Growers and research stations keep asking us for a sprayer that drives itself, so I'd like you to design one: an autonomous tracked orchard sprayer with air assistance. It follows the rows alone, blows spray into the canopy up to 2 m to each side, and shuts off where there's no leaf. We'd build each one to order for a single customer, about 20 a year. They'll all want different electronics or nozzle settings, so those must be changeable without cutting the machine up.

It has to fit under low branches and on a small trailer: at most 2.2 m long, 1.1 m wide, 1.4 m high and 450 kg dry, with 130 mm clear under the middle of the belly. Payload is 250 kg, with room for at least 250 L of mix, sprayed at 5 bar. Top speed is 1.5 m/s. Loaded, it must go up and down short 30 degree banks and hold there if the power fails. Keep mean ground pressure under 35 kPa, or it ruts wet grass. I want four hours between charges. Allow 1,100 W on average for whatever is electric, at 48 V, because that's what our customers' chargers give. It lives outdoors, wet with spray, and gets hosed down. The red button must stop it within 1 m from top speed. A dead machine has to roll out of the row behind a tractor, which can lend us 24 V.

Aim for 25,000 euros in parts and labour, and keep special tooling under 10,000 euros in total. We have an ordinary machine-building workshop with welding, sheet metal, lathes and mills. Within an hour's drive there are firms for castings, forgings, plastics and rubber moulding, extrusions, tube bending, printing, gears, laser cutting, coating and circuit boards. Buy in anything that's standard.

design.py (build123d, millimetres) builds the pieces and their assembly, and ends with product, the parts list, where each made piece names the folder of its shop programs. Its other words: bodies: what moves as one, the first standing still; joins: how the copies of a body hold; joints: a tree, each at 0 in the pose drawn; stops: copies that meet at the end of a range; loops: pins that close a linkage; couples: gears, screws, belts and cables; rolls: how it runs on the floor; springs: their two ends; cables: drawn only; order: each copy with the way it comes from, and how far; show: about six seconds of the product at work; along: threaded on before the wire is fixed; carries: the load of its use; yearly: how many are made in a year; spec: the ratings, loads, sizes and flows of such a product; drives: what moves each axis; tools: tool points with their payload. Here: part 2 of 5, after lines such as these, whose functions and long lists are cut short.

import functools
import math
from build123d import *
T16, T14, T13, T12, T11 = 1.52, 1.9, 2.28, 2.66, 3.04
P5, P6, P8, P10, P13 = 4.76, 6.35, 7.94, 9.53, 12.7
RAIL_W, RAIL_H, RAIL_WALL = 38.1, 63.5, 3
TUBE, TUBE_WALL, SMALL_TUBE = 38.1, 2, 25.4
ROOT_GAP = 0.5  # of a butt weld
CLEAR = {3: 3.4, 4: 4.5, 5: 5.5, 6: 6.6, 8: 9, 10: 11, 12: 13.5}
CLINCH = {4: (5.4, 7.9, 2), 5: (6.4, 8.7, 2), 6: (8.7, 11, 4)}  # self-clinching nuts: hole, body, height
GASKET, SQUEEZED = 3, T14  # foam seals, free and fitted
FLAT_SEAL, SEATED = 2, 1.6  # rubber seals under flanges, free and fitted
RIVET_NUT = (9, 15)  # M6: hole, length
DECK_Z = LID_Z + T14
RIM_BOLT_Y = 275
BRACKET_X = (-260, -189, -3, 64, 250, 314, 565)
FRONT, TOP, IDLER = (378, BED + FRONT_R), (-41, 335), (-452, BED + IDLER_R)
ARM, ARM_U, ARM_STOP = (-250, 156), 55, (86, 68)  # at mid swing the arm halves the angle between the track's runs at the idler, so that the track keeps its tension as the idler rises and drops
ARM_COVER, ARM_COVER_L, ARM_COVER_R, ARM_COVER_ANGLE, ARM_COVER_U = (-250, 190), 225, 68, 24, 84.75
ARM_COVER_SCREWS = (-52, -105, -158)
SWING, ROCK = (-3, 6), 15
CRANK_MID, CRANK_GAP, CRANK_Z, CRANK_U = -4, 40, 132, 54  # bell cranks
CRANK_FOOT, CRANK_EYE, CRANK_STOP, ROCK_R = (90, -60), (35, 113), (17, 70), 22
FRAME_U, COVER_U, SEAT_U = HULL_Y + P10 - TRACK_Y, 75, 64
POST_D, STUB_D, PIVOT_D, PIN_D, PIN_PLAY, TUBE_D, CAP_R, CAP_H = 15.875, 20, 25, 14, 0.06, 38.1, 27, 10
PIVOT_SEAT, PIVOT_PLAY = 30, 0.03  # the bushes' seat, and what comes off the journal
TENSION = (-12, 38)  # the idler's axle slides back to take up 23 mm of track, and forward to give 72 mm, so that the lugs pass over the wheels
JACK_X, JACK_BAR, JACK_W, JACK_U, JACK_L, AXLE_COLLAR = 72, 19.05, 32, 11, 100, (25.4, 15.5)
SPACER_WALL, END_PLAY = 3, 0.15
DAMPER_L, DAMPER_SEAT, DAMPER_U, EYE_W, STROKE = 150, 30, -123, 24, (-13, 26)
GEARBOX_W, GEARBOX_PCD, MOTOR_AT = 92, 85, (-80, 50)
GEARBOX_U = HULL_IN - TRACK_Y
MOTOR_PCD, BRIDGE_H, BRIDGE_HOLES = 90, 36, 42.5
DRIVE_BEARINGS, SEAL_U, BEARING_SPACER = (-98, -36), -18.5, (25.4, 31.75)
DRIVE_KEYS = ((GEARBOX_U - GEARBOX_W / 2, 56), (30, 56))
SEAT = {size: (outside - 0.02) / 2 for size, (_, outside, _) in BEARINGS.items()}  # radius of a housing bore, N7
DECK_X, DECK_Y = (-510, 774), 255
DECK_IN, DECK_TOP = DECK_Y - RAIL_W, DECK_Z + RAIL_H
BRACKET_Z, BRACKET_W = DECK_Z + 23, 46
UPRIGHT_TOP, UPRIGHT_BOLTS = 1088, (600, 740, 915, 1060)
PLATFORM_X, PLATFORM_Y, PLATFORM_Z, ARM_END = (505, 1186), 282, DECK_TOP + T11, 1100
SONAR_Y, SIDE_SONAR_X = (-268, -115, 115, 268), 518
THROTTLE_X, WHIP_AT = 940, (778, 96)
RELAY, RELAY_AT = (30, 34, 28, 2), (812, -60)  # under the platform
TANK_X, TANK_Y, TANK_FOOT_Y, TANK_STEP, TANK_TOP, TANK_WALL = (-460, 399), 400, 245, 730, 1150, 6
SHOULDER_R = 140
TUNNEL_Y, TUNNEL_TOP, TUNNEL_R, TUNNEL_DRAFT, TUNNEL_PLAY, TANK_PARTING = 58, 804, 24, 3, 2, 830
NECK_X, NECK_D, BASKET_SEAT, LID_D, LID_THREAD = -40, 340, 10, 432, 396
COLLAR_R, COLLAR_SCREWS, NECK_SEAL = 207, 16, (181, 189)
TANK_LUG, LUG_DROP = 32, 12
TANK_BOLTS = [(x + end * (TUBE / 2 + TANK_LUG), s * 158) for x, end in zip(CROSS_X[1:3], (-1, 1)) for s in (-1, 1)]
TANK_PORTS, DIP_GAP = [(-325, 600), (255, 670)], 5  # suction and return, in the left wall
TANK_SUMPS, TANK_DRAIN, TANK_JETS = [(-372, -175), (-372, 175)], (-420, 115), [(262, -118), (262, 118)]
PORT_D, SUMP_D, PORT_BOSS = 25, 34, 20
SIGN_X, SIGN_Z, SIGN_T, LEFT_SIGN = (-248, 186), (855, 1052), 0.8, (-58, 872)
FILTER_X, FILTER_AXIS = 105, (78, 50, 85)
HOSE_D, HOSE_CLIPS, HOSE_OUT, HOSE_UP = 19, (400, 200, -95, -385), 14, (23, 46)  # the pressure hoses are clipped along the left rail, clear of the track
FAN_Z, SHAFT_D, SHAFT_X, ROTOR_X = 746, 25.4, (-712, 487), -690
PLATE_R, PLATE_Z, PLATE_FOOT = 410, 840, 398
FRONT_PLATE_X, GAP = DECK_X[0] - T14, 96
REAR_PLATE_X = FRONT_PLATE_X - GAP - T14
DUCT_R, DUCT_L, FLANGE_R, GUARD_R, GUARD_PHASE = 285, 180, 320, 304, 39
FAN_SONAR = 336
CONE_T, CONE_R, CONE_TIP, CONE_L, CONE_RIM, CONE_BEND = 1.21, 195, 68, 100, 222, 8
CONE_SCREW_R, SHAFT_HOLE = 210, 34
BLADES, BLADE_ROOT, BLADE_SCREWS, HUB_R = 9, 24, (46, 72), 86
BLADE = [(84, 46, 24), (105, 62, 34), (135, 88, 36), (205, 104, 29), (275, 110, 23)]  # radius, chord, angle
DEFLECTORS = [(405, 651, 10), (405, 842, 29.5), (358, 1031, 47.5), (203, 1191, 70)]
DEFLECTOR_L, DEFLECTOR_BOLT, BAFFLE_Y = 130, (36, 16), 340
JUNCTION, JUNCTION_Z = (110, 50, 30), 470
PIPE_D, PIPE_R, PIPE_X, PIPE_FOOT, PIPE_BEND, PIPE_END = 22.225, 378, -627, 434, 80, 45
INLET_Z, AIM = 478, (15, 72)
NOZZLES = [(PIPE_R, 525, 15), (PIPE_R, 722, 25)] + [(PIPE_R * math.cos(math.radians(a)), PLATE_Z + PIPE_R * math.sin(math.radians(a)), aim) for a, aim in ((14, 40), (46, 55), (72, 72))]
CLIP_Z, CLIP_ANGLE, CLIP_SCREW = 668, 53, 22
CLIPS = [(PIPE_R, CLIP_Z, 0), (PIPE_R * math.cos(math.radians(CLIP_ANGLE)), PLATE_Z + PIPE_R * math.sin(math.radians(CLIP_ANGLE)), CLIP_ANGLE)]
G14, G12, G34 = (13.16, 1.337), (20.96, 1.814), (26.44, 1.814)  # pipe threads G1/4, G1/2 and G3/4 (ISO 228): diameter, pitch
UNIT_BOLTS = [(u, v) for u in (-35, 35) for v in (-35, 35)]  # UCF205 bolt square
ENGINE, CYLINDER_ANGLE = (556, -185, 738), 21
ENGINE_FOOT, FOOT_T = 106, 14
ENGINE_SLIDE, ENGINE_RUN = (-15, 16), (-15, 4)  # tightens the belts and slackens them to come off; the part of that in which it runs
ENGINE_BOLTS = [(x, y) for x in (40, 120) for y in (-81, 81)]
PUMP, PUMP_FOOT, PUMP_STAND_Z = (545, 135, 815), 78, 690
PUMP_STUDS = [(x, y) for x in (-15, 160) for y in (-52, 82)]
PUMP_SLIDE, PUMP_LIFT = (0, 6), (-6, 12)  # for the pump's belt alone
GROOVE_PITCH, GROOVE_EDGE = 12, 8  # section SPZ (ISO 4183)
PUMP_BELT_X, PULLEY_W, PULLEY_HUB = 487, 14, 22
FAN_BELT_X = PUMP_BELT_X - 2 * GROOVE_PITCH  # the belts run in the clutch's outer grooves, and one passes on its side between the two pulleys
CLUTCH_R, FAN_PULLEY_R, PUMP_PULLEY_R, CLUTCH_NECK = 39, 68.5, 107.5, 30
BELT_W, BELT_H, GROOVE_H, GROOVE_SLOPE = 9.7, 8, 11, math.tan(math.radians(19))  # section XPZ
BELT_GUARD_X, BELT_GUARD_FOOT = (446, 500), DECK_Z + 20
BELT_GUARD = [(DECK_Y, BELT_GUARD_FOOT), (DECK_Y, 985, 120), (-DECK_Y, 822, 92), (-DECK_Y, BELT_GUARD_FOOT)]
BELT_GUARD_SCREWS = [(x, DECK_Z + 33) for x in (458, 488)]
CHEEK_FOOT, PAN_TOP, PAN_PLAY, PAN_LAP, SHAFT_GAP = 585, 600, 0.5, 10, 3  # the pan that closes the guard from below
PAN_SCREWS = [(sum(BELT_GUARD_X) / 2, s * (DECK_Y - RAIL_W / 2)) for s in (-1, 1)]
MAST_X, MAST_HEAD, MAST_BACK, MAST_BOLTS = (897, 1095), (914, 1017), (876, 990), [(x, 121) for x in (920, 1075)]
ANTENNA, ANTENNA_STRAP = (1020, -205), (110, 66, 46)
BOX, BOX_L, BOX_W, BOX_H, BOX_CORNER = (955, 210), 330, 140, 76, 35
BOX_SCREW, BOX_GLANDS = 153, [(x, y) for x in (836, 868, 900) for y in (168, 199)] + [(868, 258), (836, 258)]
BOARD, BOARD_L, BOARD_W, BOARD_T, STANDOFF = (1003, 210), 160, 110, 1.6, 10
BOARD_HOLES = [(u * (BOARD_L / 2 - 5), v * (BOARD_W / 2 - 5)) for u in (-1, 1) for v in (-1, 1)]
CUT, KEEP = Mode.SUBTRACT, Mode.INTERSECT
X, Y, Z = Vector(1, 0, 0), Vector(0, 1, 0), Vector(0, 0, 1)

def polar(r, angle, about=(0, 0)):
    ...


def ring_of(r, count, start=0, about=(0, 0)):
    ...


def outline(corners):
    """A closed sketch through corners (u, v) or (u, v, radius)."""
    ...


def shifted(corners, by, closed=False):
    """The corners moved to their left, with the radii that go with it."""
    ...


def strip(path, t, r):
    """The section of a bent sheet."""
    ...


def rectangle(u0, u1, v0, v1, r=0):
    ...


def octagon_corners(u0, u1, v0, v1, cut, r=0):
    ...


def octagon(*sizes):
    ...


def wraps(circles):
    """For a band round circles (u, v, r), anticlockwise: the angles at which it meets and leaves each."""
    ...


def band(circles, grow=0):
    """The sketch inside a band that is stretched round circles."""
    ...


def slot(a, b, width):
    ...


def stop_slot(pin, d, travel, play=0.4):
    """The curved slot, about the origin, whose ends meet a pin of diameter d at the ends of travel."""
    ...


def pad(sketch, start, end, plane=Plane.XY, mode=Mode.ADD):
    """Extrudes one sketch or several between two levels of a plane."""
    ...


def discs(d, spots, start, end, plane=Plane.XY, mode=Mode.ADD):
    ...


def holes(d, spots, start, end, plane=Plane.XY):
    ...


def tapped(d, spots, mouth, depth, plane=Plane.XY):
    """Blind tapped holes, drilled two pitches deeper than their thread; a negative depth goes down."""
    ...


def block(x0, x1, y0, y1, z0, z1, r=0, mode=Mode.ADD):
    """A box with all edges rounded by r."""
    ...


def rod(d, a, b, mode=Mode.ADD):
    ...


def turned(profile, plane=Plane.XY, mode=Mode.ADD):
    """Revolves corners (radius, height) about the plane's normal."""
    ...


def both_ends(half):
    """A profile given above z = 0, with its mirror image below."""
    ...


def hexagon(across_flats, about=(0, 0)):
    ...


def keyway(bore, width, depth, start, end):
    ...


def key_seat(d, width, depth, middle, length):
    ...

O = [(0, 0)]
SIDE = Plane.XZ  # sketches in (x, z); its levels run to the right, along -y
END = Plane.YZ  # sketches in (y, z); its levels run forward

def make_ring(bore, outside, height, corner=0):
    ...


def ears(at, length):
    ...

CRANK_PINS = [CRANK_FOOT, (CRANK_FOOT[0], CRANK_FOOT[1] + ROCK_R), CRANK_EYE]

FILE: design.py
def make_crank_plate():
    with BuildPart() as p:
        pad(band([(0, 0, 28), (*CRANK_FOOT, 13), (*CRANK_PINS[1], 13)]), 0, P6)
        pad(band([(0, 0, 28), (*CRANK_STOP, 27)]), 0, P6)
        pad(band([(*CRANK_STOP, 27), (*CRANK_EYE, 14)]), 0, P6)
        holes(TUBE_D + 0.3, O, 0, P6)
        holes(8.4, CRANK_PINS, 0, P6)
        pad(stop_slot(CRANK_STOP, STUB_D, [-a for a in SWING], 1), 0, P6, mode=CUT)
    return p.part


def pivot_tube(bore):
    mouth = PIVOT_SEAT / 2 + 0.5
    with BuildPart() as p:
        turned(both_ends([(bore / 2, 62 - mouth + bore / 2), (mouth, 62), (TUBE_D / 2 - 0.5, 62), (TUBE_D / 2, 61.5)]))
    return p.part


def make_pivot_tube():
    """Both seats are one bore, made after the plates are welded on."""
    return pivot_tube(PIVOT_SEAT)


def make_pivot_bush():
    with BuildPart() as p:
        turned([(12.54, -21.6), (12.9, -22), (14.5, -22), (15.02, -21), (15.02, 0), (18.5, 0), (18.5, 1.8), (14.6, 1.8), (12.54, -0.3)])
    return p.part


def make_eye_spacer():
    return make_ring(PIN_D + 0.5, 19.05, CRANK_U - EYE_W / 2 - 0.2)


def make_arm_plate():
    axle, head = [(x - ARM[0], z - ARM[1]) for x, z in (IDLER, ARM_COVER)]
    with BuildPart() as p:
        pad(band([(*head, 62), (axle[0] + TENSION[0], axle[1], 20), (axle[0] + JACK_X + JACK_BAR, axle[1], 20)]), 0, P6)
        pad(band([(*head, 58), (*ARM_STOP, 28)]), 0, P6)
        holes(TUBE_D + 0.3, O, 0, P6)
        pad(slot(*((axle[0] + x, axle[1]) for x in TENSION), 10.5), 0, P6, mode=CUT)
        holes(6, [polar(r, ARM_COVER_ANGLE, head) for r in ARM_COVER_SCREWS], 0, P6)
        pad(stop_slot(ARM_STOP, STUB_D, SWING, 1), 0, P6, mode=CUT)
    return p.part


ARM_RIM_H = ARM_COVER_U - ARM_U - P6


def make_arm_cover():
    with BuildPart() as p:
        pad(slot((-ARM_COVER_L, 0), (0, 0), 2 * ARM_COVER_R), 0, T14)
        holes(CLEAR[6], [(x, 0) for x in ARM_COVER_SCREWS], 0, T14)
    return p.part


def make_arm_rim():
    with BuildPart() as p:
        pad(slot((-ARM_COVER_L, 0), (0, 0), 2 * ARM_COVER_R), 0, ARM_RIM_H)
        pad(slot((-ARM_COVER_L, 0), (0, 0), 2 * (ARM_COVER_R - T14)), 0, ARM_RIM_H, mode=CUT)
        pad(rectangle(-(ARM_COVER_L + ROOT_GAP) / 2, -(ARM_COVER_L - ROOT_GAP) / 2, -2 * ARM_COVER_R, 0), 0, ARM_RIM_H, mode=CUT)
    return p.part


def make_cover_spacer():
    return make_ring(POST_D - 2 * SPACER_WALL, POST_D, ARM_RIM_H)


def make_damper_stud():
    end, shoulder, seat = DAMPER_U - EYE_W / 2 - 0.2, DAMPER_U + EYE_W / 2 + 0.2, -ARM_U - P6
    with BuildPart() as p:
        turned([(5.15, end), (6.5, end), (PIN_D / 2, end + 0.5), (PIN_D / 2, shoulder), (10, shoulder), (AXLE_COLLAR[0] / 2, shoulder + 10), (AXLE_COLLAR[0] / 2, seat), (5.15, seat)])
    return p.part


def make_damper_sleeve():
    with BuildPart() as p:
        turned(both_ends([(4.1, EYE_W / 2 + 0.2), (6.6, EYE_W / 2 + 0.2), (PIN_D / 2, EYE_W / 2 - 0.2)]))
    return p.part


def make_damper_body():
    with BuildPart() as p:
        turned([(0, 9), (9, 9), (11, DAMPER_SEAT - 6), (24, DAMPER_SEAT - 6), (24, DAMPER_SEAT), (14, DAMPER_SEAT), (14, 94), (5.05, 94), (5.05, 88), (10.05, 88), (10.05, 38), (0, 38)])
        discs(26, O, -EYE_W / 2, EYE_W / 2, SIDE)
        holes(PIN_D + 0.1, O, -EYE_W, EYE_W, SIDE)
    return p.part


def make_damper_rod():
    seat, piston = DAMPER_L - DAMPER_SEAT, 88 + STROKE[0]
    with BuildPart() as p:
        turned([(0, piston - 8), (10, piston - 8), (10, piston), (5, piston), (5, seat), (24, seat), (24, seat + 6), (11, seat + 6), (9, DAMPER_L - 9), (0, DAMPER_L - 9)])
        discs(26, [(0, DAMPER_L)], -EYE_W / 2, EYE_W / 2, SIDE)
        holes(PIN_D + 0.1, [(0, DAMPER_L)], -EYE_W, EYE_W, SIDE)
    return p.part


def make_damper_spring():
    length, wire, r, coils = DAMPER_L - 2 * DAMPER_SEAT, 6.5, 19.75, 7
    path = Edge.make_helix((length - wire) / coils, length - wire, r, center=(0, 0, wire / 2))
    with BuildPart() as p:
        sweep(Face(Wire.make_circle(wire / 2, Plane(path @ 0, z_dir=path % 0))), path, is_frenet=True)
    return p.part


# ================================================================ Track drive
def make_bearing_housing():
    (inner, outer), seat = DRIVE_BEARINGS, SEAT[6205]
    with BuildPart() as p:
        turned([(26.5, inner - 0.9), (30.5, inner - 0.9), (31, inner - 0.4), (31, FRAME_U), (52, FRAME_U), (52, FRAME_U + 9), (51, FRAME_U + 10), (33, FRAME_U + 10), (33, -12), (32, -11), (26.5, -11), (seat, -11.5),
                (seat, outer), (23, outer), (23, inner + 15), (seat, inner + 15), (seat, inner - 0.4)])
        holes(CLEAR[8], ring_of(GEARBOX_PCD / 2, 4, 45), FRAME_U, FRAME_U + 10)
    return p.part


def make_bearing_spacer():
    return make_ring(*BEARING_SPACER, DRIVE_BEARINGS[1] - DRIVE_BEARINGS[0] - 15)


def make_drive_shaft():
    """The wheel's screw clamps hub, bearings and spacer against its collar."""
    (inner, outer), end, m5, k5 = DRIVE_BEARINGS, GEARBOX_U - GEARBOX_W, 12.507, 12.503
    with BuildPart() as p:
        turned([(0, end - 14), (2.6, end - 14), (3, end - 13.6), (3, end), (11.7, end), (12.5, end + 0.8), (12.5, inner - 4), (15.5, inner - 4), (15.5, inner), (m5, inner), (m5, inner + 15), (k5, inner + 15.5),
                (k5, outer + 14.5), (12.5, outer + 15), (12.5, SEAT_U - 1.3), (11.7, SEAT_U - 0.5), (0, SEAT_U - 0.5)])
        tapped(8, O, SEAT_U - 0.5, -18)
        for middle, length in DRIVE_KEYS:
            key_seat(25, 8, 4, middle, length)
    return p.part


def make_gearbox_case():
    """About its output, which runs along z; the motor flange looks along -x."""
    half, (flange, up) = GEARBOX_W / 2, MOTOR_AT
    with BuildPart() as p:
        pad(outline([(-60, -60, 32), (60, -60, 32), (60, 82, 12), (-60, 82, 12)]), -half, half)
        pad(rectangle(up - 40, up + 40, -40, 40, 8), flange, flange + 14, END)
        discs(62, [(up, 0)], flange + 14, -55, END)
        holes(78, O, -26, 26)
        holes(40.2, O, -half, half)
        holes(30.2, [(up, 0)], flange, 45, END)
        holes(70, [(up, 0)], flange, flange + 4, END)
        holes(47.2, [(up, 0)], flange + 21.9, flange + 34.1, END)
        holes(6, ring_of(MOTOR_PCD / 2, 4, 45, (up, 0)), flange, flange + 14, END)
        for s in (-1, 1):
            holes(8, ring_of(GEARBOX_PCD / 2, 4, 45), s * half, s * (half - 17))
            holes(6, [(-BRIDGE_HOLES, 0), (BRIDGE_HOLES, 0)], s * half, s * (half - 14))
    return p.part


def make_gearbox_output():
    with BuildPart() as p:
        turned(both_ends([(12.5, GEARBOX_W / 2), (20, GEARBOX_W / 2), (20, 25.8), (34.5, 25.8)]))
        keyway(25, 8, 3.3, -GEARBOX_W, GEARBOX_W)
    return p.part


def make_gearbox_input():
    with BuildPart() as p:
        turned([(9.5, -5), (15, -5), (15, -22), (23.5, -22), (23.5, -34), (15, -34), (15, -124), (0, -124), (0, -38), (9.5, -38)])
        keyway(19, 6, 2.8, -38, -5)
    return p.part


def make_motor_stator():
    """80 mm flange on z = 0, 70 mm pilot; brake and encoder in the rear end."""
    with BuildPart() as p:
        pad(rectangle(-40, 40, -40, 40, 8), 0, 9)
        pad(octagon(-40, 40, -40, 40, 25), 9, 150)
        discs(72, O, 150, 178)
        discs(69.96, O, -3, 0)
        block(38, 54, -13, 13, 104, 130, 2)
        block(34, 50, -10, 10, 154, 174, 2)
        holes(CLEAR[6], ring_of(MOTOR_PCD / 2, 4, 45), 0, 9)
        holes(20.1, O, -3, 140)
        holes(47, O, 18, 100)
    return p.part


def make_motor_rotor():
    with BuildPart() as p:
        turned([(0, -35), (9, -35), (9.5, -34.5), (9.5, -3), (10, -3), (10, 18.3), (23, 18.3), (23, 99.7), (10, 99.7), (10, 138), (0, 138)])
        pad(slot((0, -30), (0, -11), 5.96), 6, 12, END)
    return p.part


def make_encoder_bridge():
    with BuildPart() as p:
        top = BRIDGE_H - T14
        pad(strip([(-54, 0), (-24, 0), (-24, top), (24, top), (24, 0), (54, 0)], T14, 2), -21, 21, END)
        holes(7, [(0, -BRIDGE_HOLES), (0, BRIDGE_HOLES)], 0, T14)
        holes(20.2, O, top, BRIDGE_H)
        holes(CLEAR[3], [(-15, 0), (15, 0)], top, BRIDGE_H)
    return p.part


COUPLING_SCREWS = (5, 20)


def make_encoder_coupling():
    with BuildPart() as p:
        turned([(3, 0), (9.5, 0), (9.5, 25), (3, 25)])
        holes(4, [(0, z) for z in COUPLING_SCREWS], 0, 10, END)
    return p.part


def make_encoder_body():
    with BuildPart() as p:
        turned([(3.05, -4), (10, -4), (10, 0), (20, 0), (20, 36, 2), (0, 36), (0, 24), (8, 24), (8, 18), (3.05, 18)])
        holes(3, [(-15, 0), (15, 0)], 0, 7)
    return p.part


def make_encoder_shaft():
    with BuildPart() as p:
        turned([(0, -17), (3, -17), (3, 18.2), (7.5, 18.2), (7.5, 23.8), (0, 23.8)])
    return p.part


# ================================================================ Deck
def square_tube(w, h, wall, start, end, plane):
    pad(rectangle(-w / 2, w / 2, -h / 2, h / 2, 1.5 * wall), start, end, plane)
    pad(rectangle(wall - w / 2, w / 2 - wall, wall - h / 2, h / 2 - wall, 0.5 * wall), start, end, plane, CUT)


RAIL_SCREWS = {side: [(x, BRACKET_Z) for x in BRACKET_X] + BELT_GUARD_SCREWS + [(x, DECK_Z + RAIL_H / 2) for x in (FILTER_X, *HOSE_CLIPS) if side > 0] for side in (-1, 1)}


def deck_rail(side):
    """About its own axis; the holes for its rivet nuts are in the outer and upper walls."""
    middle = DECK_Z + RAIL_H / 2
    with BuildPart() as p:
        square_tube(RAIL_W, RAIL_H, RAIL_WALL, DECK_X[0], DECK_X[1] - P5, END)
        holes(RIVET_NUT[0], [(x, z - middle) for x, z in RAIL_SCREWS[side]], 0, -side * RAIL_W, SIDE)
        holes(RIVET_NUT[0], [(PAN_SCREWS[0][0], 0)], 0, RAIL_H)
    return p.part


def make_right_rail():
    return deck_rail(-1)


def make_left_rail():
    return deck_rail(1)


def make_rail_cap():
    with BuildPart() as p:
        pad(rectangle(-RAIL_W / 2, RAIL_W / 2, -RAIL_H / 2, RAIL_H / 2, 1.5 * RAIL_WALL), 0, P5)
    return p.part


def make_cross_member():
    with BuildPart() as p:
        square_tube(TUBE, TUBE, TUBE_WALL, -DECK_IN, DECK_IN, SIDE)
    return p.part


def make_upright():
    with BuildPart() as p:
        square_tube(TUBE, TUBE, RAIL_WALL, DECK_TOP, UPRIGHT_TOP, Plane.XY)
        holes(RIVET_NUT[0], [(0, z) for z in UPRIGHT_BOLTS], -TUBE, 0, END)
    return p.part


def make_tube_plug():
    inside = TUBE / 2 - RAIL_WALL
    with BuildPart() as p:
        pad(rectangle(-TUBE / 2, TUBE / 2, -TUBE / 2, TUBE / 2, 4.5), 0, 4)
        pad(rectangle(-inside, inside, -inside, inside, 2), -14, 0)
    return p.part


def make_platform_arm():
    with BuildPart() as p:
        square_tube(SMALL_TUBE, SMALL_TUBE, RAIL_WALL, DECK_X[1], ARM_END, END)
    return p.part


SONAR_SCREW = 20
THROTTLE_SCREW = (THROTTLE_X, 14 - PLATFORM_Y)
STRAP_FEET = [(ANTENNA[0] + end * (ANTENNA_STRAP[0] + 14), ANTENNA[1]) for end in (-1, 1)]
MAST_HOLE = (930, 0)
NUTS_UNDER = [(x, s * y) for x, y in MAST_BOLTS for s in (-1, 1)] + STRAP_FEET
NUTS_ON_TOP = [(PLATFORM_X[1] - SONAR_SCREW, y) for y in SONAR_Y] + [THROTTLE_SCREW]


def engine_slot(bolt, width):
    return slot(*((ENGINE[0] + bolt[0], ENGINE[1] + bolt[1] + y) for y in ENGINE_SLIDE), width)


def make_platform():
    (back, front), step = PLATFORM_X, DECK_X[1]
    with BuildPart() as p:
        pad(outline([(back, -250), (step - 20, -250), (step + 10, -PLATFORM_Y, 10), (front, -PLATFORM_Y, 8), (front, PLATFORM_Y, 8), (step + 10, PLATFORM_Y, 10), (step - 20, 250), (back, 250)]), 0, T11)
        holes(CLINCH[6][0], NUTS_UNDER + NUTS_ON_TOP, 0, T11)
        holes(3, [(BOARD[0] + u, BOARD[1] + v) for u, v in BOARD_HOLES], 0, T11)
        holes(CLEAR[6], [(BOX[0] + end * BOX_SCREW, BOX[1]) for end in (-1, 1)], 0, T11)
        holes(16.4, BOX_GLANDS, 0, T11)
        holes(40, [MAST_HOLE], 0, T11)
        holes(CLINCH[4][0], ears(RELAY_AT, RELAY[0]), 0, T11)
        pad([engine_slot(bolt, 30) for bolt in ENGINE_BOLTS if bolt[1] > 0], 0, T11, mode=CUT)  # the way to the engine's inner bolts
        pad(rectangle(PUMP[0] + 45, PUMP[0] + 170, PUMP[1] - 60, PUMP[1] + 70, 15), 0, T11, mode=CUT)  # drains the room under the pump
    return p.part


def make_rear_bearing_plate():
    with BuildPart() as p:
        pad(rectangle(-DECK_IN, DECK_IN, -55, 55), 0, P10)
        holes(SHAFT_HOLE, O, 0, P10)
        holes(10, UNIT_BOLTS, 0, P10)
        pad([slot((s * 95, 0), (s * 165, 0), 56) for s in (-1, 1)], 0, P10, mode=CUT)
    return p.part


def make_front_bearing_plate():
    foot = DECK_TOP - TUBE + 6 - FAN_Z
    with BuildPart() as p:
        pad(outline([(-95, foot), (95, foot), (52, 52, 10), (-52, 52, 10)]), 0, P8)
        holes(SHAFT_HOLE, O, 0, P8)
        holes(10, UNIT_BOLTS, 0, P8)
        holes(80, [(0, -125)], 0, P8)
    return p.part


def tunnel_y(z):
    """Half the width of the tank's tunnel."""
    return TUNNEL_Y + (TUNNEL_TOP - z) * math.tan(math.radians(TUNNEL_DRAFT))


def tunnel_key(top, r):
    """A plate that stands on a cross member, inside the tunnel, and holds the tank sideways."""
    foot = DECK_TOP - TUBE + 6
    half = [(tunnel_y(foot) - TUNNEL_PLAY, foot), (tunnel_y(top) - TUNNEL_PLAY, top, r)]
    return outline(half + [(-y, *rest) for y, *rest in half[::-1]])


def make_middle_bearing_plate():
    with BuildPart() as p:
        pad(tunnel_key(TUNNEL_TOP - TUNNEL_PLAY, TUNNEL_R - TUNNEL_PLAY), 0, P8)
        holes(SHAFT_HOLE, [(0, FAN_Z)], 0, P8)
        holes(10, [(u, FAN_Z + v) for u, v in UNIT_BOLTS], 0, P8)
        pad(slot((0, DECK_TOP + 48), (0, FAN_Z - 100), 84), 0, P8, mode=CUT)
    return p.part


def make_tank_stop():
    with BuildPart() as p:
        pad(tunnel_key(DECK_TOP + 100, 20), 0, P5)
        holes(76, [(0, DECK_TOP + 44)], 0, P5)
    return p.part

def make_tank_lug():
    """On the side of a cross member; its slot lets the tank grow with heat."""
    with BuildPart() as p:
        pad(outline([(0, -24), (TANK_LUG + 18, -16, 8), (TANK_LUG + 18, 16, 8), (0, 24)]), 0, P5)
        pad(slot((TANK_LUG - 3, 0), (TANK_LUG + 3, 0), CLEAR[8]), 0, P5, mode=CUT)
    return p.part


def make_engine_stand():
    top = ENGINE[2] - ENGINE_FOOT
    with BuildPart() as p:
        pad(strip([(ENGINE[0] + 150, PLATFORM_Z), (ENGINE[0] + 150, top), (ENGINE[0] + 10, top), (ENGINE[0] + 10, PLATFORM_Z)], P5, 5), -ENGINE[1] - 112, -ENGINE[1] + 112, SIDE)
        pad([engine_slot(bolt, CLEAR[8]) for bolt in ENGINE_BOLTS], top - P5, top, mode=CUT)
    return p.part


def make_pump_stand():
    near, far = PUMP[1] - 80, PUMP[1] + 114
    with BuildPart() as p:
        pad(strip([(far, PLATFORM_Z), (far, PUMP_STAND_Z), (near, PUMP_STAND_Z), (near, PLATFORM_Z)], P5, 5), PUMP[0] - 32, PUMP[0] + 177, END)
        pad([slot(*((PUMP[0] + x, PUMP[1] + y + by) for by in PUMP_SLIDE), CLEAR[10]) for x, y in PUMP_STUDS], PUMP_STAND_Z - P5, PUMP_STAND_Z, mode=CUT)
        pad(rectangle(PUMP[0] + 5, PUMP[0] + 140, PLATFORM_Z + 22, PUMP_STAND_Z - 32, 14), -far - 1, 1 - near, SIDE, CUT)
    return p.part


def make_angle_bracket():
    """Its back on y = 0, its foot along +y."""
    with BuildPart() as p:
        pad(strip([(0, 42), (0, 0), (43, 0)], T11, 3), -BRACKET_W / 2, BRACKET_W / 2, END)
        pad(slot((0, BRACKET_Z - DECK_Z - 4), (0, BRACKET_Z - DECK_Z + 8), 7), -T11, 0, SIDE, CUT)
        holes(7, [(0, RIM_BOLT_Y - DECK_Y)], 0, T11)
    return p.part


def make_clamp_bar():
    with BuildPart() as p:
        pad(rectangle(-30, 30, -22, 22, 2), 0, P8)
        holes(6, O, 0, P8)
    return p.part


def make_front_clamp_bar():
    reach = SIDE_SONAR_X - BRACKET_X[-1]
    with BuildPart() as p:
        pad(rectangle(reach - 36, 22, -22, 22, 2), 0, P8)
        holes(6, [(0, 0), (reach, 0)], 0, P8)
    return p.part


# ================================================================ Tank
def tank_body(wall):
    """The tank's outside, or the room inside a wall."""
    half = [(TUNNEL_Y, TUNNEL_TOP, TUNNEL_R), (tunnel_y(DECK_TOP), DECK_TOP, 20), (TANK_FOOT_Y, DECK_TOP, 20), (TANK_FOOT_Y, TANK_STEP, 12), (TANK_Y, TANK_STEP, 20), (TANK_Y, TANK_TOP, SHOULDER_R)]
    section = shifted(half + [(-y, z, r) for y, z, r in half[::-1]], wall, closed=True)
    with BuildPart() as p:
        pad(outline(section), TANK_X[0] + wall, TANK_X[1] - wall, END)
        ends = p.faces().sort_by(Axis.X)
        fillet(ends[0].edges() + ends[-1].edges(), 16 - wall)
    return p.part


def make_tank():
    outside, room = tank_body(0), tank_body(TANK_WALL)
    with BuildPart() as p:
        add(outside)
        add(room, mode=CUT)
        holes(NECK_D, [(NECK_X, 0)], TANK_TOP - 10, TANK_TOP + 1)
        holes(PORT_D, TANK_PORTS, -TANK_FOOT_Y - 1, 10 - TANK_FOOT_Y, SIDE)
        holes(PORT_D, TANK_JETS + [TANK_DRAIN] + TANK_BOLTS, DECK_TOP - 1, DECK_TOP + 10)
        holes(SUMP_D, TANK_SUMPS, DECK_TOP - 1, DECK_TOP + 10)
        holes(CLEAR[5], ring_of(COLLAR_R, COLLAR_SCREWS, 30, (NECK_X, 0)), TANK_TOP - 10, TANK_TOP + 1)
    return p.part


def make_lid_collar():
    with BuildPart() as p:
        turned([(NECK_D / 2 - 2, 0), (LID_D / 2 - 3, 0), (LID_D / 2 - 3, 3), (LID_THREAD / 2, 3), (LID_THREAD / 2, 13), (NECK_D / 2 + 3, 13), (NECK_D / 2 + 3, BASKET_SEAT), (NECK_D / 2 - 2, BASKET_SEAT)])
        turned([(NECK_SEAL[0], 13 - SEATED), (NECK_SEAL[1], 13 - SEATED), (NECK_SEAL[1], 13), (NECK_SEAL[0], 13)], mode=CUT)
        holes(CLEAR[5], ring_of(COLLAR_R, COLLAR_SCREWS, 30), 0, 3)
    return p.part


def make_collar_gasket():
    with BuildPart() as p:
        discs(LID_D - 6, O, 0, GASKET)
        holes(LID_THREAD - 6, O, 0, GASKET)
        holes(CLEAR[5], ring_of(COLLAR_R, COLLAR_SCREWS, 30), 0, GASKET)
    return p.part


def make_neck_seal():
    """Lies in the collar's groove, and is squeezed by the lid."""
    return make_ring(2 * NECK_SEAL[0] + 1.5, 2 * NECK_SEAL[1] - 1.5, FLAT_SEAL)


def make_tank_lid():
    with BuildPart() as p:
        turned([(LID_THREAD / 2, 4), (LID_THREAD / 2 + 3, 4), (LID_THREAD / 2 + 3, 9), (LID_D / 2, 9), (LID_D / 2, 13), (170, 20, 200), (0, 23), (0, 19), (170, 16), (178, 13), (LID_THREAD / 2, 13)])
        for angle in range(45, 360, 90):
            pad(outline([(85, 19), (165, 17.5), (158, 42, 3), (92, 42, 3)]), -9, 9, Plane((0, 0, 0), x_dir=polar(1, angle), z_dir=polar(1, angle - 90)))
        discs(40, O, 21, 27)
        holes(12, O, 18, 26)  # breather
        rod(2.5, (-21, 0, 24.5), (21, 0, 24.5), CUT)
    return p.part


def make_fill_basket():
    r = NECK_D / 2 - 3
    with BuildPart() as p:
        turned([(0, -200), (r - 30, -200), (r, 0), (r + 5.5, 0), (r + 5.5, 2), (r - 2, 2), (r - 31.5, -198), (0, -198)])
        holes(14, ring_of(60, 8) + ring_of(115, 16), -200, -198)
    return p.part


def weld_flange(pilot, r):
    """Corners of a spin-weld fitting's pilot and flange; the tank's outside is z = 0."""
    return [(pilot / 2, -TANK_WALL), (pilot / 2, 0), (r, 0), (r, 4)]


def make_tank_boss():
    """Spin-welded by its flange; it stands on a lug of the deck."""
    with BuildPart() as p:
        turned([(0, -TANK_WALL), *weld_flange(PORT_D, 28), (15, 7), (14, LUG_DROP), (4, LUG_DROP), (4, -3), (0, -3)])
    return p.part


SUMP_AXIS, JET_AXIS, PORT_AXIS, PORT_THREAD = 28, 16, 23, 12


def make_sump_elbow():
    """Joins the floors of the tank's two legs by a 32 mm hose; its barb looks along +x."""
    with BuildPart() as p:
        turned([(0, -TANK_WALL), *weld_flange(SUMP_D, 26), (18, 6), (18, 46, 6), (0, 46)])
        rod(32, (0, 0, SUMP_AXIS), (55, 0, SUMP_AXIS))
        holes(28, O, -TANK_WALL, 42)
        rod(27, (0, 0, SUMP_AXIS), (55, 0, SUMP_AXIS), CUT)
    return p.part


def make_agitator_jet():
    """Its barb looks along +x, and its jet the other way, along the floor."""
    with BuildPart() as p:
        turned([(0, -26), (9, -26, 3), (9, -TANK_WALL), *weld_flange(PORT_D, 21), (9, 6), (9, 24, 3), (0, 24)])
        rod(8, (0, 0, JET_AXIS), (30, 0, JET_AXIS))
        holes(6, O, -21, 20)
        rod(5, (0, 0, JET_AXIS), (30, 0, JET_AXIS), CUT)
        rod(1.5, (0, 0, -17), (-9, 0, -17), CUT)
    return p.part


COCK, COCK_PIN, DIP_D, DIP_SEAT = Plane((36, 0, PORT_AXIS), x_dir=X, z_dir=-Y), 10.5, 20, 4


def make_port_boss():
    """Spin-welded by its flange, with a G3/4 thread for a cock or elbow; the dip tube is pressed into its pilot."""
    r, floor = G34[0] / 2, PORT_BOSS - PORT_THREAD - 2
    with BuildPart() as p:
        turned([(DIP_D / 2, -TANK_WALL), *weld_flange(PORT_D, 23), (19, 6), (19, PORT_BOSS), (r, PORT_BOSS), (r, floor), (8, floor), (8, DIP_SEAT), (DIP_D / 2, DIP_SEAT)])
    return p.part


def port_thread():
    """The male G3/4 end and the hexagon of a fitting; the boss's mouth is z = 0."""
    discs(G34[0], O, -PORT_THREAD, 0)
    pad(hexagon(30), 0, 7)


def make_suction_cock():
    """Shuts the tank off from filter and pump; its barb looks along +x."""
    with BuildPart() as p:
        port_thread()
        turned([(0, 7), (14, 7), (14, 36, 5), (0, 36)])
        rod(19, (0, 0, PORT_AXIS), (80, 0, PORT_AXIS))
        discs(30, O, -15, 15, COCK)
        holes(16, O, -PORT_THREAD, 31)
        rod(14, (0, 0, PORT_AXIS), (80, 0, PORT_AXIS), CUT)
        holes(24.06, O, -11, 11, COCK)
        holes(10.06, O, 0, 15, COCK)
        pad(stop_slot((COCK_PIN, 0), 3, (0, 90), 0.2), 12.5, 15, COCK, CUT)
    return p.part


def make_cock_lever():
    """The cock's plug with its lever, open."""
    with BuildPart() as p:
        discs(24, O, -10.97, 10.97, COCK)
        discs(10, O, 0, 16, COCK)
        pad(band([(0, 0, 13), (48, 0, 6)]), 15.1, 20, COCK)
        discs(3, [(COCK_PIN, 0)], 13, 16, COCK)
        rod(14, (0, 0, PORT_AXIS), (80, 0, PORT_AXIS), CUT)
    return p.part


def make_dip_tube():
    """From the boss's pilot down to the floor, which lies along +y."""
    drop, bend, run = TANK_PORTS[0][1] - DECK_TOP - TANK_WALL - DIP_GAP, 24, -22
    path = Wire([Edge.make_line((0, 0, DIP_SEAT), (0, 0, run)), Edge.make_three_point_arc((0, 0, run), (0, *polar(bend, 225, (bend, run))), (0, bend, run - bend)), Edge.make_line((0, bend, run - bend), (0, drop, run - bend))])
    start = Plane.XY.offset(DIP_SEAT)
    with BuildPart() as p:
        sweep(Face(Wire.make_circle(DIP_D / 2, start), [Wire.make_circle(DIP_D / 2 - 2, start)]), path)
    return p.part


def make_drain_cock():
    """Its lever lies along +x."""
    with BuildPart() as p:
        port_thread()
        turned([(0, 7), (13, 7), (13, 20), (17, 24), (17, 50), (9.5, 54), (9.5, 70), (0, 70)])
        holes(15, O, -PORT_THREAD, 70)
        discs(12, [(0, 37)], 14, 26, SIDE)
        block(-8, 46, -31, -26, 31, 43)
    return p.part


def make_tank_elbow():
    """Its barb looks along +x."""
    with BuildPart() as p:
        port_thread()
        turned([(0, 7), (13, 7), (13, 36, 5), (0, 36)])
        rod(19, (0, 0, PORT_AXIS), (45, 0, PORT_AXIS))
        holes(15, O, -PORT_THREAD, 30)
        rod(14, (0, 0, PORT_AXIS), (45, 0, PORT_AXIS), CUT)
    return p.part


def make_right_sign():
    with BuildPart() as p:
        pad(strip([(-TANK_Y, TANK_STEP), (-TANK_Y, TANK_TOP, SHOULDER_R), (0, TANK_TOP)], SIGN_T, 0), *SIGN_X, END)
        block(*SIGN_X, -TANK_Y - 1, 0, *SIGN_Z, mode=KEEP)
    return p.part


def make_left_sign():
    with BuildPart() as p:
        Box(SIGN_X[1] - SIGN_X[0], SIGN_T, SIGN_Z[1] - SIGN_Z[0], align=(Align.CENTER, Align.MIN, Align.CENTER))
    return p.part


def make_handset():
    with BuildPart() as p:
        block(-82, 82, -40, 40, 0, 42, 14)
        pad(rectangle(-55, 45, 14, 28, 4), 38.5, 41, SIDE, CUT)
        rod(6, (66, 0, 38), (76, 0, 58))
    return p.part


def make_suction_filter():
    """Its bracket lies on z = 0; the bowl's axis runs along x."""
    axis = Plane(FILTER_AXIS, x_dir=Y, z_dir=X)
    with BuildPart() as p:
        turned([(7, -90), (9.5, -90), (9.5, -62), (30, -58), (40, -52), (40, -30), (36, -30), (36, 30), (40, 30), (40, 52), (30, 58), (9.5, 62), (9.5, 90), (7, 90), (7, 54), (32, 50), (32, -50), (7, -54)], axis)
        pad([rectangle(u - 2, u + 2, v - 2, v + 2) for u, v in ring_of(37, 8)], -30, 30, axis)
        block(28, 46, -4, 16, 0, FILTER_AXIS[2] + 10)
        block(-12, 46, -18, 16, 0, 4)
        holes(CLEAR[6], O, 0, 4)
    return p.part


def make_hose_clip():
    """Its tab lies on z = 0; the two hoses run along x."""
    eyes = [(-up, HOSE_OUT) for up in HOSE_UP]
    with BuildPart() as p:
        block(-8, 8, -HOSE_UP[1], 9, 0, 3)
        discs(HOSE_D + 5, eyes, -8, 8, END)
        holes(HOSE_D + 0.4, eyes, -8, 8, END)
        holes(CLEAR[6], O, 0, 3)
    return p.part


# ================================================================ Fan
def arch():
    foot = [(PLATE_R, PLATE_Z), (PLATE_R, PLATE_FOOT), (-PLATE_R, PLATE_FOOT), (-PLATE_R, PLATE_Z)]
    return Face(Wire([Edge.make_three_point_arc(foot[3], (0, PLATE_Z + PLATE_R), foot[0]), *(Edge.make_line(a, b) for a, b in zip(foot, foot[1:]))]))


def each_side(spots):
    return [(s * y, z) for s in (-1, 1) for y, z, *_ in spots]


BAFFLE_BOLT = 16
OUTLET_BOLTS = each_side([polar(DEFLECTOR_BOLT[1], a - 90, polar(-DEFLECTOR_BOLT[0], a, (y, z))) for y, z, a in DEFLECTORS] + [(BAFFLE_Y, PLATE_FOOT + BAFFLE_BOLT)])
PLATE_BOLTS = each_side([(DECK_Y - TUBE / 2, z) for z in UPRIGHT_BOLTS])
JUNCTION_SCREWS = [(-40, JUNCTION_Z), (40, JUNCTION_Z)]
BOSSES = [(y, z) for y, z, _ in NOZZLES] + [(PIPE_R, INLET_Z)]
CLIP_HOLES = [polar(end * CLIP_SCREW, angle, (y, z)) for y, z, angle in CLIPS for end in (-1, 1)]
CLIP_NUTS = each_side(CLIP_HOLES)


def make_back_plate():
    with BuildPart() as p:
        pad(arch(), 0, T14)
        holes(SHAFT_HOLE, [(0, FAN_Z)], 0, T14)
        holes(CLINCH[6][0], ring_of(CONE_SCREW_R, 4, 45, (0, FAN_Z)), 0, T14)
        holes(CLEAR[10], [(u, FAN_Z + v) for u, v in UNIT_BOLTS], 0, T14)
        holes(7, OUTLET_BOLTS + PLATE_BOLTS, 0, T14)
        holes(24, [(0, JUNCTION_Z)], 0, T14)  # for the valve looms
        holes(CLEAR[4], JUNCTION_SCREWS, 0, T14)
    return p.part


CONE = [(SHAFT_HOLE / 2, 0), (CONE_TIP, 0, CONE_BEND), (CONE_R, CONE_L, CONE_BEND), (CONE_RIM, CONE_L)]  # its outside, from the tip


def make_air_cone():
    """Turns the fan's stream outward and covers the rear bearing; its rim is screwed to the back plate."""
    with BuildPart() as p:
        turned(CONE + shifted(CONE, CONE_T)[::-1])
        holes(7, ring_of(CONE_SCREW_R, 4, 45), CONE_L, CONE_L + CONE_T)
    return p.part


def make_junction_box():
    length, width, height = JUNCTION
    with BuildPart() as p:
        pad(rectangle(-length / 2, length / 2, -width / 2, width / 2, 5), 0, height)
        holes(4, [(y, 0) for y, _ in JUNCTION_SCREWS], 0, 9)
    return p.part


def make_duct_plate():
    with BuildPart() as p:
        pad(arch(), 0, T14)
        holes(2 * (DUCT_R - T16), [(0, FAN_Z)], 0, T14)
        holes(7, OUTLET_BOLTS, 0, T14)
        holes(15.5, each_side(BOSSES), 0, T14)
        holes(CLINCH[4][0], CLIP_NUTS, 0, T14)
    return p.part


def make_duct():
    with BuildPart() as p:
        turned([(DUCT_R - T16, 0), (DUCT_R, 0), (DUCT_R, DUCT_L), (DUCT_R - T16, DUCT_L)])
        pad(rectangle(0, 2 * DUCT_R, -ROOT_GAP / 2, ROOT_GAP / 2), 0, DUCT_L, mode=CUT)
    return p.part


def diamond(at, half, r):
    return outline([(*polar(half, a, at), r) for a in range(0, 360, 90)])


def make_duct_flange():
    with BuildPart() as p:
        discs(2 * FLANGE_R, O, 0, T11)
        pad(diamond((0, -FAN_SONAR), 32, 5), 0, T11)
        holes(2 * (DUCT_R - T16), O, 0, T11)
        holes(CLINCH[6][0], ring_of(GUARD_R, 6, GUARD_PHASE), 0, T11)
        holes(22, [(0, -FAN_SONAR)], 0, T11)
    return p.part


def make_fan_guard():
    with BuildPart() as p:
        discs(90, O, 1, 5)
        pad([slot(polar(40, angle), polar(GUARD_R, angle), 5) for angle in range(0, 360, 60)], 0, 5)
        discs(18, ring_of(GUARD_R, 6), 0, 5)
        add([Solid.make_torus(r, 1.6, Plane((0, 0, 5.5), x_dir=polar(1, 30), z_dir=Z)) for r in range(57, DUCT_R + 5, 15)])
        holes(7, ring_of(GUARD_R, 6), 0, 5)
    return p.part


def make_deflector():
    """Its outer edge on the origin, its length along -x, its flanges turned down."""
    with BuildPart() as p:
        pad(strip([(GAP / 2, -27), (GAP / 2, 0), (-GAP / 2, 0), (-GAP / 2, -27)], T12, 3), -DEFLECTOR_L, 0, END)
        holes(CLEAR[6], [(-DEFLECTOR_BOLT[0], -DEFLECTOR_BOLT[1])], -GAP, GAP, SIDE)
    return p.part


def make_baffle():
    with BuildPart() as p:
        pad(strip([(-GAP / 2, 27), (-GAP / 2, 0), (GAP / 2, 0), (GAP / 2, 27)], T12, 3), 10 - PLATE_R, PLATE_R - 10, END)
        holes(CLEAR[6], [(s * BAFFLE_Y, BAFFLE_BOLT) for s in (-1, 1)], -GAP, GAP, SIDE)
    return p.part


SHAFT_KEYS = ((ROTOR_X + 10, 50), (FAN_BELT_X + 7, 28))


def make_fan_shaft():
    with BuildPart() as p:
        discs(SHAFT_D, O, *SHAFT_X)
        for middle, length in SHAFT_KEYS:
            key_seat(SHAFT_D, 8, 4, middle, length)
        tapped(8, O, SHAFT_X[0], 18)
    return p.part


def make_bearing_unit():
    """UCF205-16 housing with its outer ring, on z = 0."""
    with BuildPart() as p:
        pad(rectangle(-47.5, 47.5, -47.5, 47.5, 12), 0, 13)
        turned([(0, 13), (35, 13), (32, 27), (0, 27)])
        holes(11.5, UNIT_BOLTS, 0, 13)
        holes(34.4, O, 0, 27)
        holes(42, O, 11, 21)
    return p.part


INSERT_SET_SCREW = 31.5


def make_bearing_insert():
    with BuildPart() as p:
        turned([(SHAFT_D / 2, 2), (17, 2), (17, 11.2), (20.8, 11.2), (20.8, 20.8), (17, 20.8), (17, 36.5), (SHAFT_D / 2, 36.5)])
        holes(6, [(0, INSERT_SET_SCREW)], 0, 18, END)
    return p.part


BLADE_HOLES = [spot for r in BLADE_SCREWS for spot in ring_of(r, BLADES)]
HUB_SET_SCREW = -32


def make_fan_hub():
    r, root = SHAFT_D / 2, BLADE_ROOT / 2
    with BuildPart() as p:
        turned([(r + 0.5, -42), (24, -42), (25, -41), (25, -root - 10), (HUB_R, -root - 10), (HUB_R, -root), (25, -root), (25, 21), (24, 22), (r + 0.5, 22), (r, 21.5), (r, -41.5)])
        keyway(SHAFT_D, 8, 3.3, -42, 22)
        holes(8, [(0, HUB_SET_SCREW)], 0, -26, END)
    return p.part


def make_blade_clamp():
    with BuildPart() as p:
        discs(2 * HUB_R, O, 0, P5)
        holes(50.3, O, 0, P5)
        pad([hexagon(10, spot) for spot in BLADE_HOLES], P5, P5 + 4)
    return p.part


def aerofoil(r, chord, angle):
    """A cambered section across the blade at radius r, its nose toward +y and the intake."""
    plane = Plane((r, 0, 0), x_dir=(0, *polar(1, angle)), z_dir=X)
    thick = 13 - 7 * r / BLADE[-1][0]
    stations = [(1, 0.12), (0.7, 0.65), (0.35, 1), (0.1, 0.75), (0.02, 0.36)]
    point = lambda s, h: plane.from_local_coords((chord * (0.5 - s), 0.2 * chord * s * (1 - s) + h * thick / 2))
    points = [point(s, h) for s, h in stations] + [point(0, 0)] + [point(s, -h) for s, h in stations[::-1]]
    return Face(Wire([Edge.make_spline(points), Edge.make_line(points[-1], points[0])]))


def make_fan_blade():
    half = 180 / BLADES - 0.8
    with BuildPart() as p:
        loft([aerofoil(*row) for row in BLADE])
        pad(outline([(26, -8.5), polar(HUB_R, -half), (HUB_R + 3, -14), (HUB_R + 3, 14), polar(HUB_R, half), (26, 8.5)]), -BLADE_ROOT / 2, BLADE_ROOT / 2)
        discs(2 * BLADE[-1][0] - 2, O, -60, 60, mode=KEEP)
    return p.part


# ================================================================ Spray line
PIPE_WALL, SPIGOT_D = 1.5, 10
PIPE_TURN = polar(PIPE_R, PIPE_BEND, (0, PLATE_Z))
PIPE_TIP = polar(PIPE_END, PIPE_BEND + 90, PIPE_TURN)


def make_left_pipe():
    """In the plane x = 0; the holes for the bosses look forward."""
    on = lambda spot: Vector(0, *spot)
    path = Wire([Edge.make_line(on((PIPE_R, PIPE_FOOT)), on((PIPE_R, PLATE_Z))), Edge.make_three_point_arc(on((PIPE_R, PLATE_Z)), on(polar(PIPE_R, PIPE_BEND / 2, (0, PLATE_Z))), on(PIPE_TURN)), Edge.make_line(on(PIPE_TURN), on(PIPE_TIP))])
    start = Plane(on((PIPE_R, PIPE_FOOT)), x_dir=Y, z_dir=Z)
    with BuildPart() as p:
        sweep(Face(Wire.make_circle(PIPE_D / 2, start), [Wire.make_circle(PIPE_D / 2 - PIPE_WALL, start)]), path)
        holes(SPIGOT_D + 0.2, BOSSES, 0, PIPE_D, END)
    return p.part


def make_right_pipe():
    left = make_left_pipe()
    with BuildPart() as p:
        add(left.mirror(Plane.XZ))
    return p.part


def make_pipe_plug():
    r = PIPE_D / 2
    with BuildPart() as p:
        turned([(0, -4), (r - PIPE_WALL - 0.6, -4), (r - PIPE_WALL - 0.15, -3.5), (r - PIPE_WALL - 0.15, 0), (r - 0.1, 0), (r - 0.1, 2), (r - 1, 3), (0, 3)])
    return p.part


BOSS_SEAT, BOSS_END = REAR_PLATE_X - PIPE_X, 12


def make_pipe_boss():
    """Welded into the pipe, with a male G1/4 thread through the duct plate and a shoulder that backs the union nut; z = 0 is the pipe's axis."""
    r, top = G14[0] / 2, BOSS_SEAT + BOSS_END
    with BuildPart() as p:
        turned([(3, 8), (SPIGOT_D / 2, 8), (SPIGOT_D / 2, PIPE_D / 2), (8, PIPE_D / 2), (12, BOSS_SEAT - 4), (12, BOSS_SEAT), (5.5, BOSS_SEAT), (5.5, BOSS_SEAT + 2.5), (r, BOSS_SEAT + 2.5), (r, top - 1), (r - 1, top), (3, top)])
    return p.part


def make_pipe_clip():
    r = PIPE_D / 2
    with BuildPart() as p:
        pad(outline([(-r - 1.2, 0), (r + 1.2, 0), (r + 1.2, BOSS_SEAT + r + 1.2, r + 1.2), (-r - 1.2, BOSS_SEAT + r + 1.2, r + 1.2)]), -8, 8, END)
        block(-8, 8, -CLIP_SCREW - 6, CLIP_SCREW + 6, 0, 1.2)
        pad(outline([(-r - 0.1, 0), (r + 0.1, 0), (r + 0.1, BOSS_SEAT + r, r), (-r - 0.1, BOSS_SEAT + r, r)]), -8, 8, END, CUT)
        holes(CLEAR[4], [(0, -CLIP_SCREW), (0, CLIP_SCREW)], 0, 2)
    return p.part


VALVE_L, NOZZLE_AXIS, SWIVEL_PIN = 17, 28, 8.2
BOSS_THREAD, BARREL = BOSS_END - T14, Plane((0, 0, NOZZLE_AXIS), x_dir=Y, z_dir=X)


def make_nozzle_valve():
    """The fixed half of a nozzle body: G1/4 inlet on z = 0, valve seat, and the spigot that the nozzle swivels on."""
    with BuildPart() as p:
        pad(hexagon(19), 0, 9)
        turned([(0, 9), (10.8, 9), (10.8, VALVE_L), (5, VALVE_L), (5, 31), (6.5, 31), (6.5, 34), (0, 34)])
        rod(12, (0, 0, 9), (-16, 0, 9))
        block(-46, -15, -11, 11, 0.5, VALVE_L - 0.5, 2)  # coil
        holes(G14[0], O, 0, BOSS_THREAD + 1.5)
        holes(5, O, 0, 34)
        pad(stop_slot((SWIVEL_PIN, 0), 2, ((AIM[0] - AIM[1]) / 2, (AIM[1] - AIM[0]) / 2), 0.2), VALVE_L - 3, VALVE_L, mode=CUT)
    return p.part


def make_nozzle():
    """Swivels about z and sprays along +x."""
    with BuildPart() as p:
        turned([(0, VALVE_L), (10.5, VALVE_L), (10.5, 39, 3), (0, 39)])
        turned([(0, 0), (8, 0), (8, 18), (10, 20), (10, 38), (8, 40), (8, 52), (0, 52)], BARREL)
        pad(hexagon(19), 42, 48, BARREL)
        discs(13, [(29, 0)], NOZZLE_AXIS, 42)
        discs(2, [(SWIVEL_PIN, 0)], VALVE_L - 2.5, VALVE_L)
        turned([(0, VALVE_L), (5.03, VALVE_L), (5.03, 31), (6.7, 31), (6.7, 36), (0, 36)], mode=CUT)
        rod(5, (0, 0, NOZZLE_AXIS + 4), (52, 0, NOZZLE_AXIS), CUT)
    return p.part


def make_nozzle_cap():
    with BuildPart() as p:
        pad(outline(ring_of(12.5, 8)), 52, 61, BARREL)
        turned([(0, 61), (11, 61), (9.5, 67), (5, 67), (3, 65), (0, 65)], BARREL)
        holes(1.5, O, 52, 67, BARREL)
    return p.part


def make_nozzle_tap():
    with BuildPart() as p:
        discs(14, [(29, 0)], 42, 53)
        pad(outline([(22, 45), (36, 45), (51, 52, 4), (49, 68, 6), (29, 56, 5), (9, 68, 6), (7, 52, 4)]), -2.5, 2.5, SIDE)
    return p.part


def make_inlet_elbow():
    """G1/4 female on z = 0; its barb looks along +x."""
    with BuildPart() as p:
        pad(hexagon(19), 0, 16)
        turned([(0, 16), (9, 16), (9, 40, 6), (0, 40)])
        rod(13, (0, 0, 30), (36, 0, 30))
        holes(G14[0], O, 0, BOSS_THREAD + 1.5)
        holes(6.5, O, 0, 34)
        rod(9, (0, 0, 30), (36, 0, 30), CUT)
    return p.part


# ================================================================ Belt drive
def v_groove(r, z):
    """Corners of a groove of section SPZ in a rim of radius r, with z rising."""
    floor = BELT_W / 2 - GROOVE_H * GROOVE_SLOPE
    return [(r, z - BELT_W / 2), (r - GROOVE_H, z - floor), (r - GROOVE_H, z + floor), (r, z + BELT_W / 2)]


PULLEY_SET_SCREW, PULLEY_HOLE, PUMP_SHAFT_D, PUMP_NECK, PUMP_BOSS = 15, 25, 20, 25, 52


def pulley(r, bore, hub):
    half = PULLEY_W / 2
    turned([(bore / 2 + 0.5, -half), (r, -half), *v_groove(r, 0), (r, half), (hub, half), (hub, PULLEY_HUB - 1), (hub - 1, PULLEY_HUB), (bore / 2 + 0.5, PULLEY_HUB), (bore / 2, PULLEY_HUB - 0.5), (bore / 2, 0.5 - half)])
    holes(8, [(0, PULLEY_SET_SCREW)], 0, -hub - 1, END)


def make_fan_pulley():
    with BuildPart() as p:
        pulley(FAN_PULLEY_R, SHAFT_D, 23)
        keyway(SHAFT_D, 8, 3.3, -PULLEY_W, PULLEY_HUB)
    return p.part


def make_pump_pulley():
    with BuildPart() as p:
        pulley(PUMP_PULLEY_R, PUMP_SHAFT_D, 21)
        keyway(PUMP_SHAFT_D, 6, 2.8, -PULLEY_W, PULLEY_HUB)
        holes(PULLEY_HOLE, ring_of(70, 12, 25), -PULLEY_W, PULLEY_W)
    return p.part


SLEEVE_D, SLEEVE_L, SLEEVE_SCREW = 76.2, 39, 6


def make_shaft_sleeve():
    """On the pump's bearing boss: covers its shaft, and the opening in which that moves in the guard."""
    with BuildPart() as p:
        turned(octagon_corners(PUMP_BOSS / 2 + 0.1, SLEEVE_D / 2, 0, SLEEVE_L, 0.5))
        holes(6, [(0, SLEEVE_SCREW)], 0, -SLEEVE_D, END)
    return p.part


def v_belt(wheel):
    """Round the clutch and one pulley (y, z, rim radius), in the plane z = 0."""
    wheels = [(*ENGINE[1:], CLUTCH_R), wheel]
    angle = wraps(wheels)[0][0]
    across = Plane((*polar(CLUTCH_R, angle, wheels[0]), 0), x_dir=polar(1, angle), z_dir=polar(1, angle - 90))
    narrow = BELT_W / 2 - BELT_H * GROOVE_SLOPE
    with BuildPart() as p:
        sweep(across * outline([(0, -BELT_W / 2), (0, BELT_W / 2), (-BELT_H, narrow), (-BELT_H, -narrow)]), band(wheels).outer_wire())
    return p.part


def make_fan_belt():
    return v_belt((0, FAN_Z, FAN_PULLEY_R))


def make_pump_belt():
    return v_belt((*PUMP[1:], PUMP_PULLEY_R))


PTO_D, PTO_SHOULDER, PTO_L, PTO_THREAD = 19.05, -8, 61.7, (7.94, 1.058)  # SAE J609 3/4 in keyed shaft, tapped 5/16-24 UNF
PTO_END = PTO_SHOULDER - PTO_L
PTO_KEY, CLUTCH_SEAT = PTO_END + 27, PTO_END - 9


def make_clutch():
    """On the engine's axis; z runs forward from the engine's rear face. Its pulley stands beyond the shaft's end, and the bolt lies sunk in it."""
    fan, pump = FAN_BELT_X - ENGINE[0], PUMP_BELT_X - ENGINE[0]
    end, neck = fan - GROOVE_EDGE, pump + GROOVE_EDGE
    with BuildPart() as p:
        turned([(14, end), (CLUTCH_R, end), *v_groove(CLUTCH_R, fan), *v_groove(CLUTCH_R, fan + GROOVE_PITCH), *v_groove(CLUTCH_R, pump), (CLUTCH_R, neck), (CLUTCH_NECK, neck), (CLUTCH_NECK, -51), (64, -51, 4),
                (64, -14, 2), (18, -14), (18, PTO_SHOULDER), (PTO_D / 2, PTO_SHOULDER), (PTO_D / 2, PTO_END - 1), (4.2, PTO_END - 1), (4.2, CLUTCH_SEAT), (14, CLUTCH_SEAT)])
        keyway(PTO_D, 4.8, 2.3, PTO_END - 1, PTO_SHOULDER)
    return p.part


def make_clutch_bolt():
    with BuildPart() as p:
        discs(PTO_THREAD[0], O, -25.4, 0)
        discs(17, O, 0, 1.2)
        pad(hexagon(12.7), 1.2, 7)
    return p.part


def make_belt_guard():
    with BuildPart() as p:
        pad(strip(BELT_GUARD[::-1], T14, 0), *BELT_GUARD_X, END)
        holes(7, BELT_GUARD_SCREWS, -DECK_Y - 5, DECK_Y + 5, SIDE)
    return p.part


def shaft_room(y, z, r, sideways=(0, 0), upward=(0, 0)):
    """The opening for a shaft of radius r that is set within these ranges: its sides, its floor, its top and its corner radius."""
    r += SHAFT_GAP
    return y + sideways[0] - r, y + sideways[1] + r, z + upward[0] - r, z + upward[1] + r, r


FAN_ROOM, PUMP_ROOM = shaft_room(0, FAN_Z, 19), shaft_room(*PUMP[1:], PUMP_NECK / 2, PUMP_SLIDE, PUMP_LIFT)

def guard_cheek(rooms):
    """A cheek inside the belt guard's band, slotted from below for each shaft."""
    with BuildPart() as p:
        pad(outline([(DECK_Y, CHEEK_FOOT), *BELT_GUARD[1:3], (-DECK_Y, CHEEK_FOOT)]), 0, T16)
        pad([rectangle(y0, y1, DECK_Z, top, r) for y0, y1, _, top, r in rooms], 0, T16, mode=CUT)
    return p.part


def make_rear_cheek():
    return guard_cheek([FAN_ROOM])


def make_front_cheek():
    return guard_cheek([shaft_room(*ENGINE[1:], CLUTCH_NECK, ENGINE_RUN), PUMP_ROOM])


def pan_wall(rooms):
    """A wall of the pan, with a tongue that rises to each shaft and covers the cheek's slot; rooms run from right to left."""
    side, tongues = DECK_Y - PAN_PLAY, []
    for y0, y1, floor, _, r in rooms:
        tip = floor + r + 1
        tongues += [(max(y0 - 3 * PAN_LAP, 2 - side), PAN_TOP), (y0 - PAN_LAP, tip, 3), (y0, tip), (y0, floor, r), (y1, floor, r), (y1, tip), (y1 + PAN_LAP, tip, 3), (y1 + 3 * PAN_LAP, PAN_TOP)]
    return outline([(side, DECK_TOP), (side, PAN_TOP, 3), *tongues[::-1], (-side, PAN_TOP), (-side, DECK_TOP)])


def make_guard_pan():
    """Stays on the rails when the guard is lifted: the floor and the front wall."""
    back, front = BELT_GUARD_X[0] - PAN_PLAY, BELT_GUARD_X[1] + PAN_PLAY + T16
    with BuildPart() as p:
        pad(strip([(back, DECK_TOP), (front, DECK_TOP), (front, PUMP[2])], T16, 2), -DECK_Y, DECK_Y, SIDE)
        pad(pan_wall([shaft_room(*ENGINE[1:], CLUTCH_NECK, ENGINE_SLIDE), PUMP_ROOM]), back, front, END, KEEP)
        holes(7, PAN_SCREWS, DECK_TOP, DECK_TOP + T16)
        holes(6, [(PAN_SCREWS[0][0], y) for y in (-80, 80)], DECK_TOP, DECK_TOP + T16)  # drains
    return p.part


def make_pan_back():
    with BuildPart() as p:
        pad(pan_wall([FAN_ROOM]), 0, T16)
    return p.part


# ================================================================ Engine: x forward from its rear face, y and z from its crankshaft
CYLINDER = Plane((92, 0, 0), x_dir=X, z_dir=(0, *polar(1, 180 - CYLINDER_ANGLE)))
STARTER_BOLTS = ring_of(98, 3, 40)
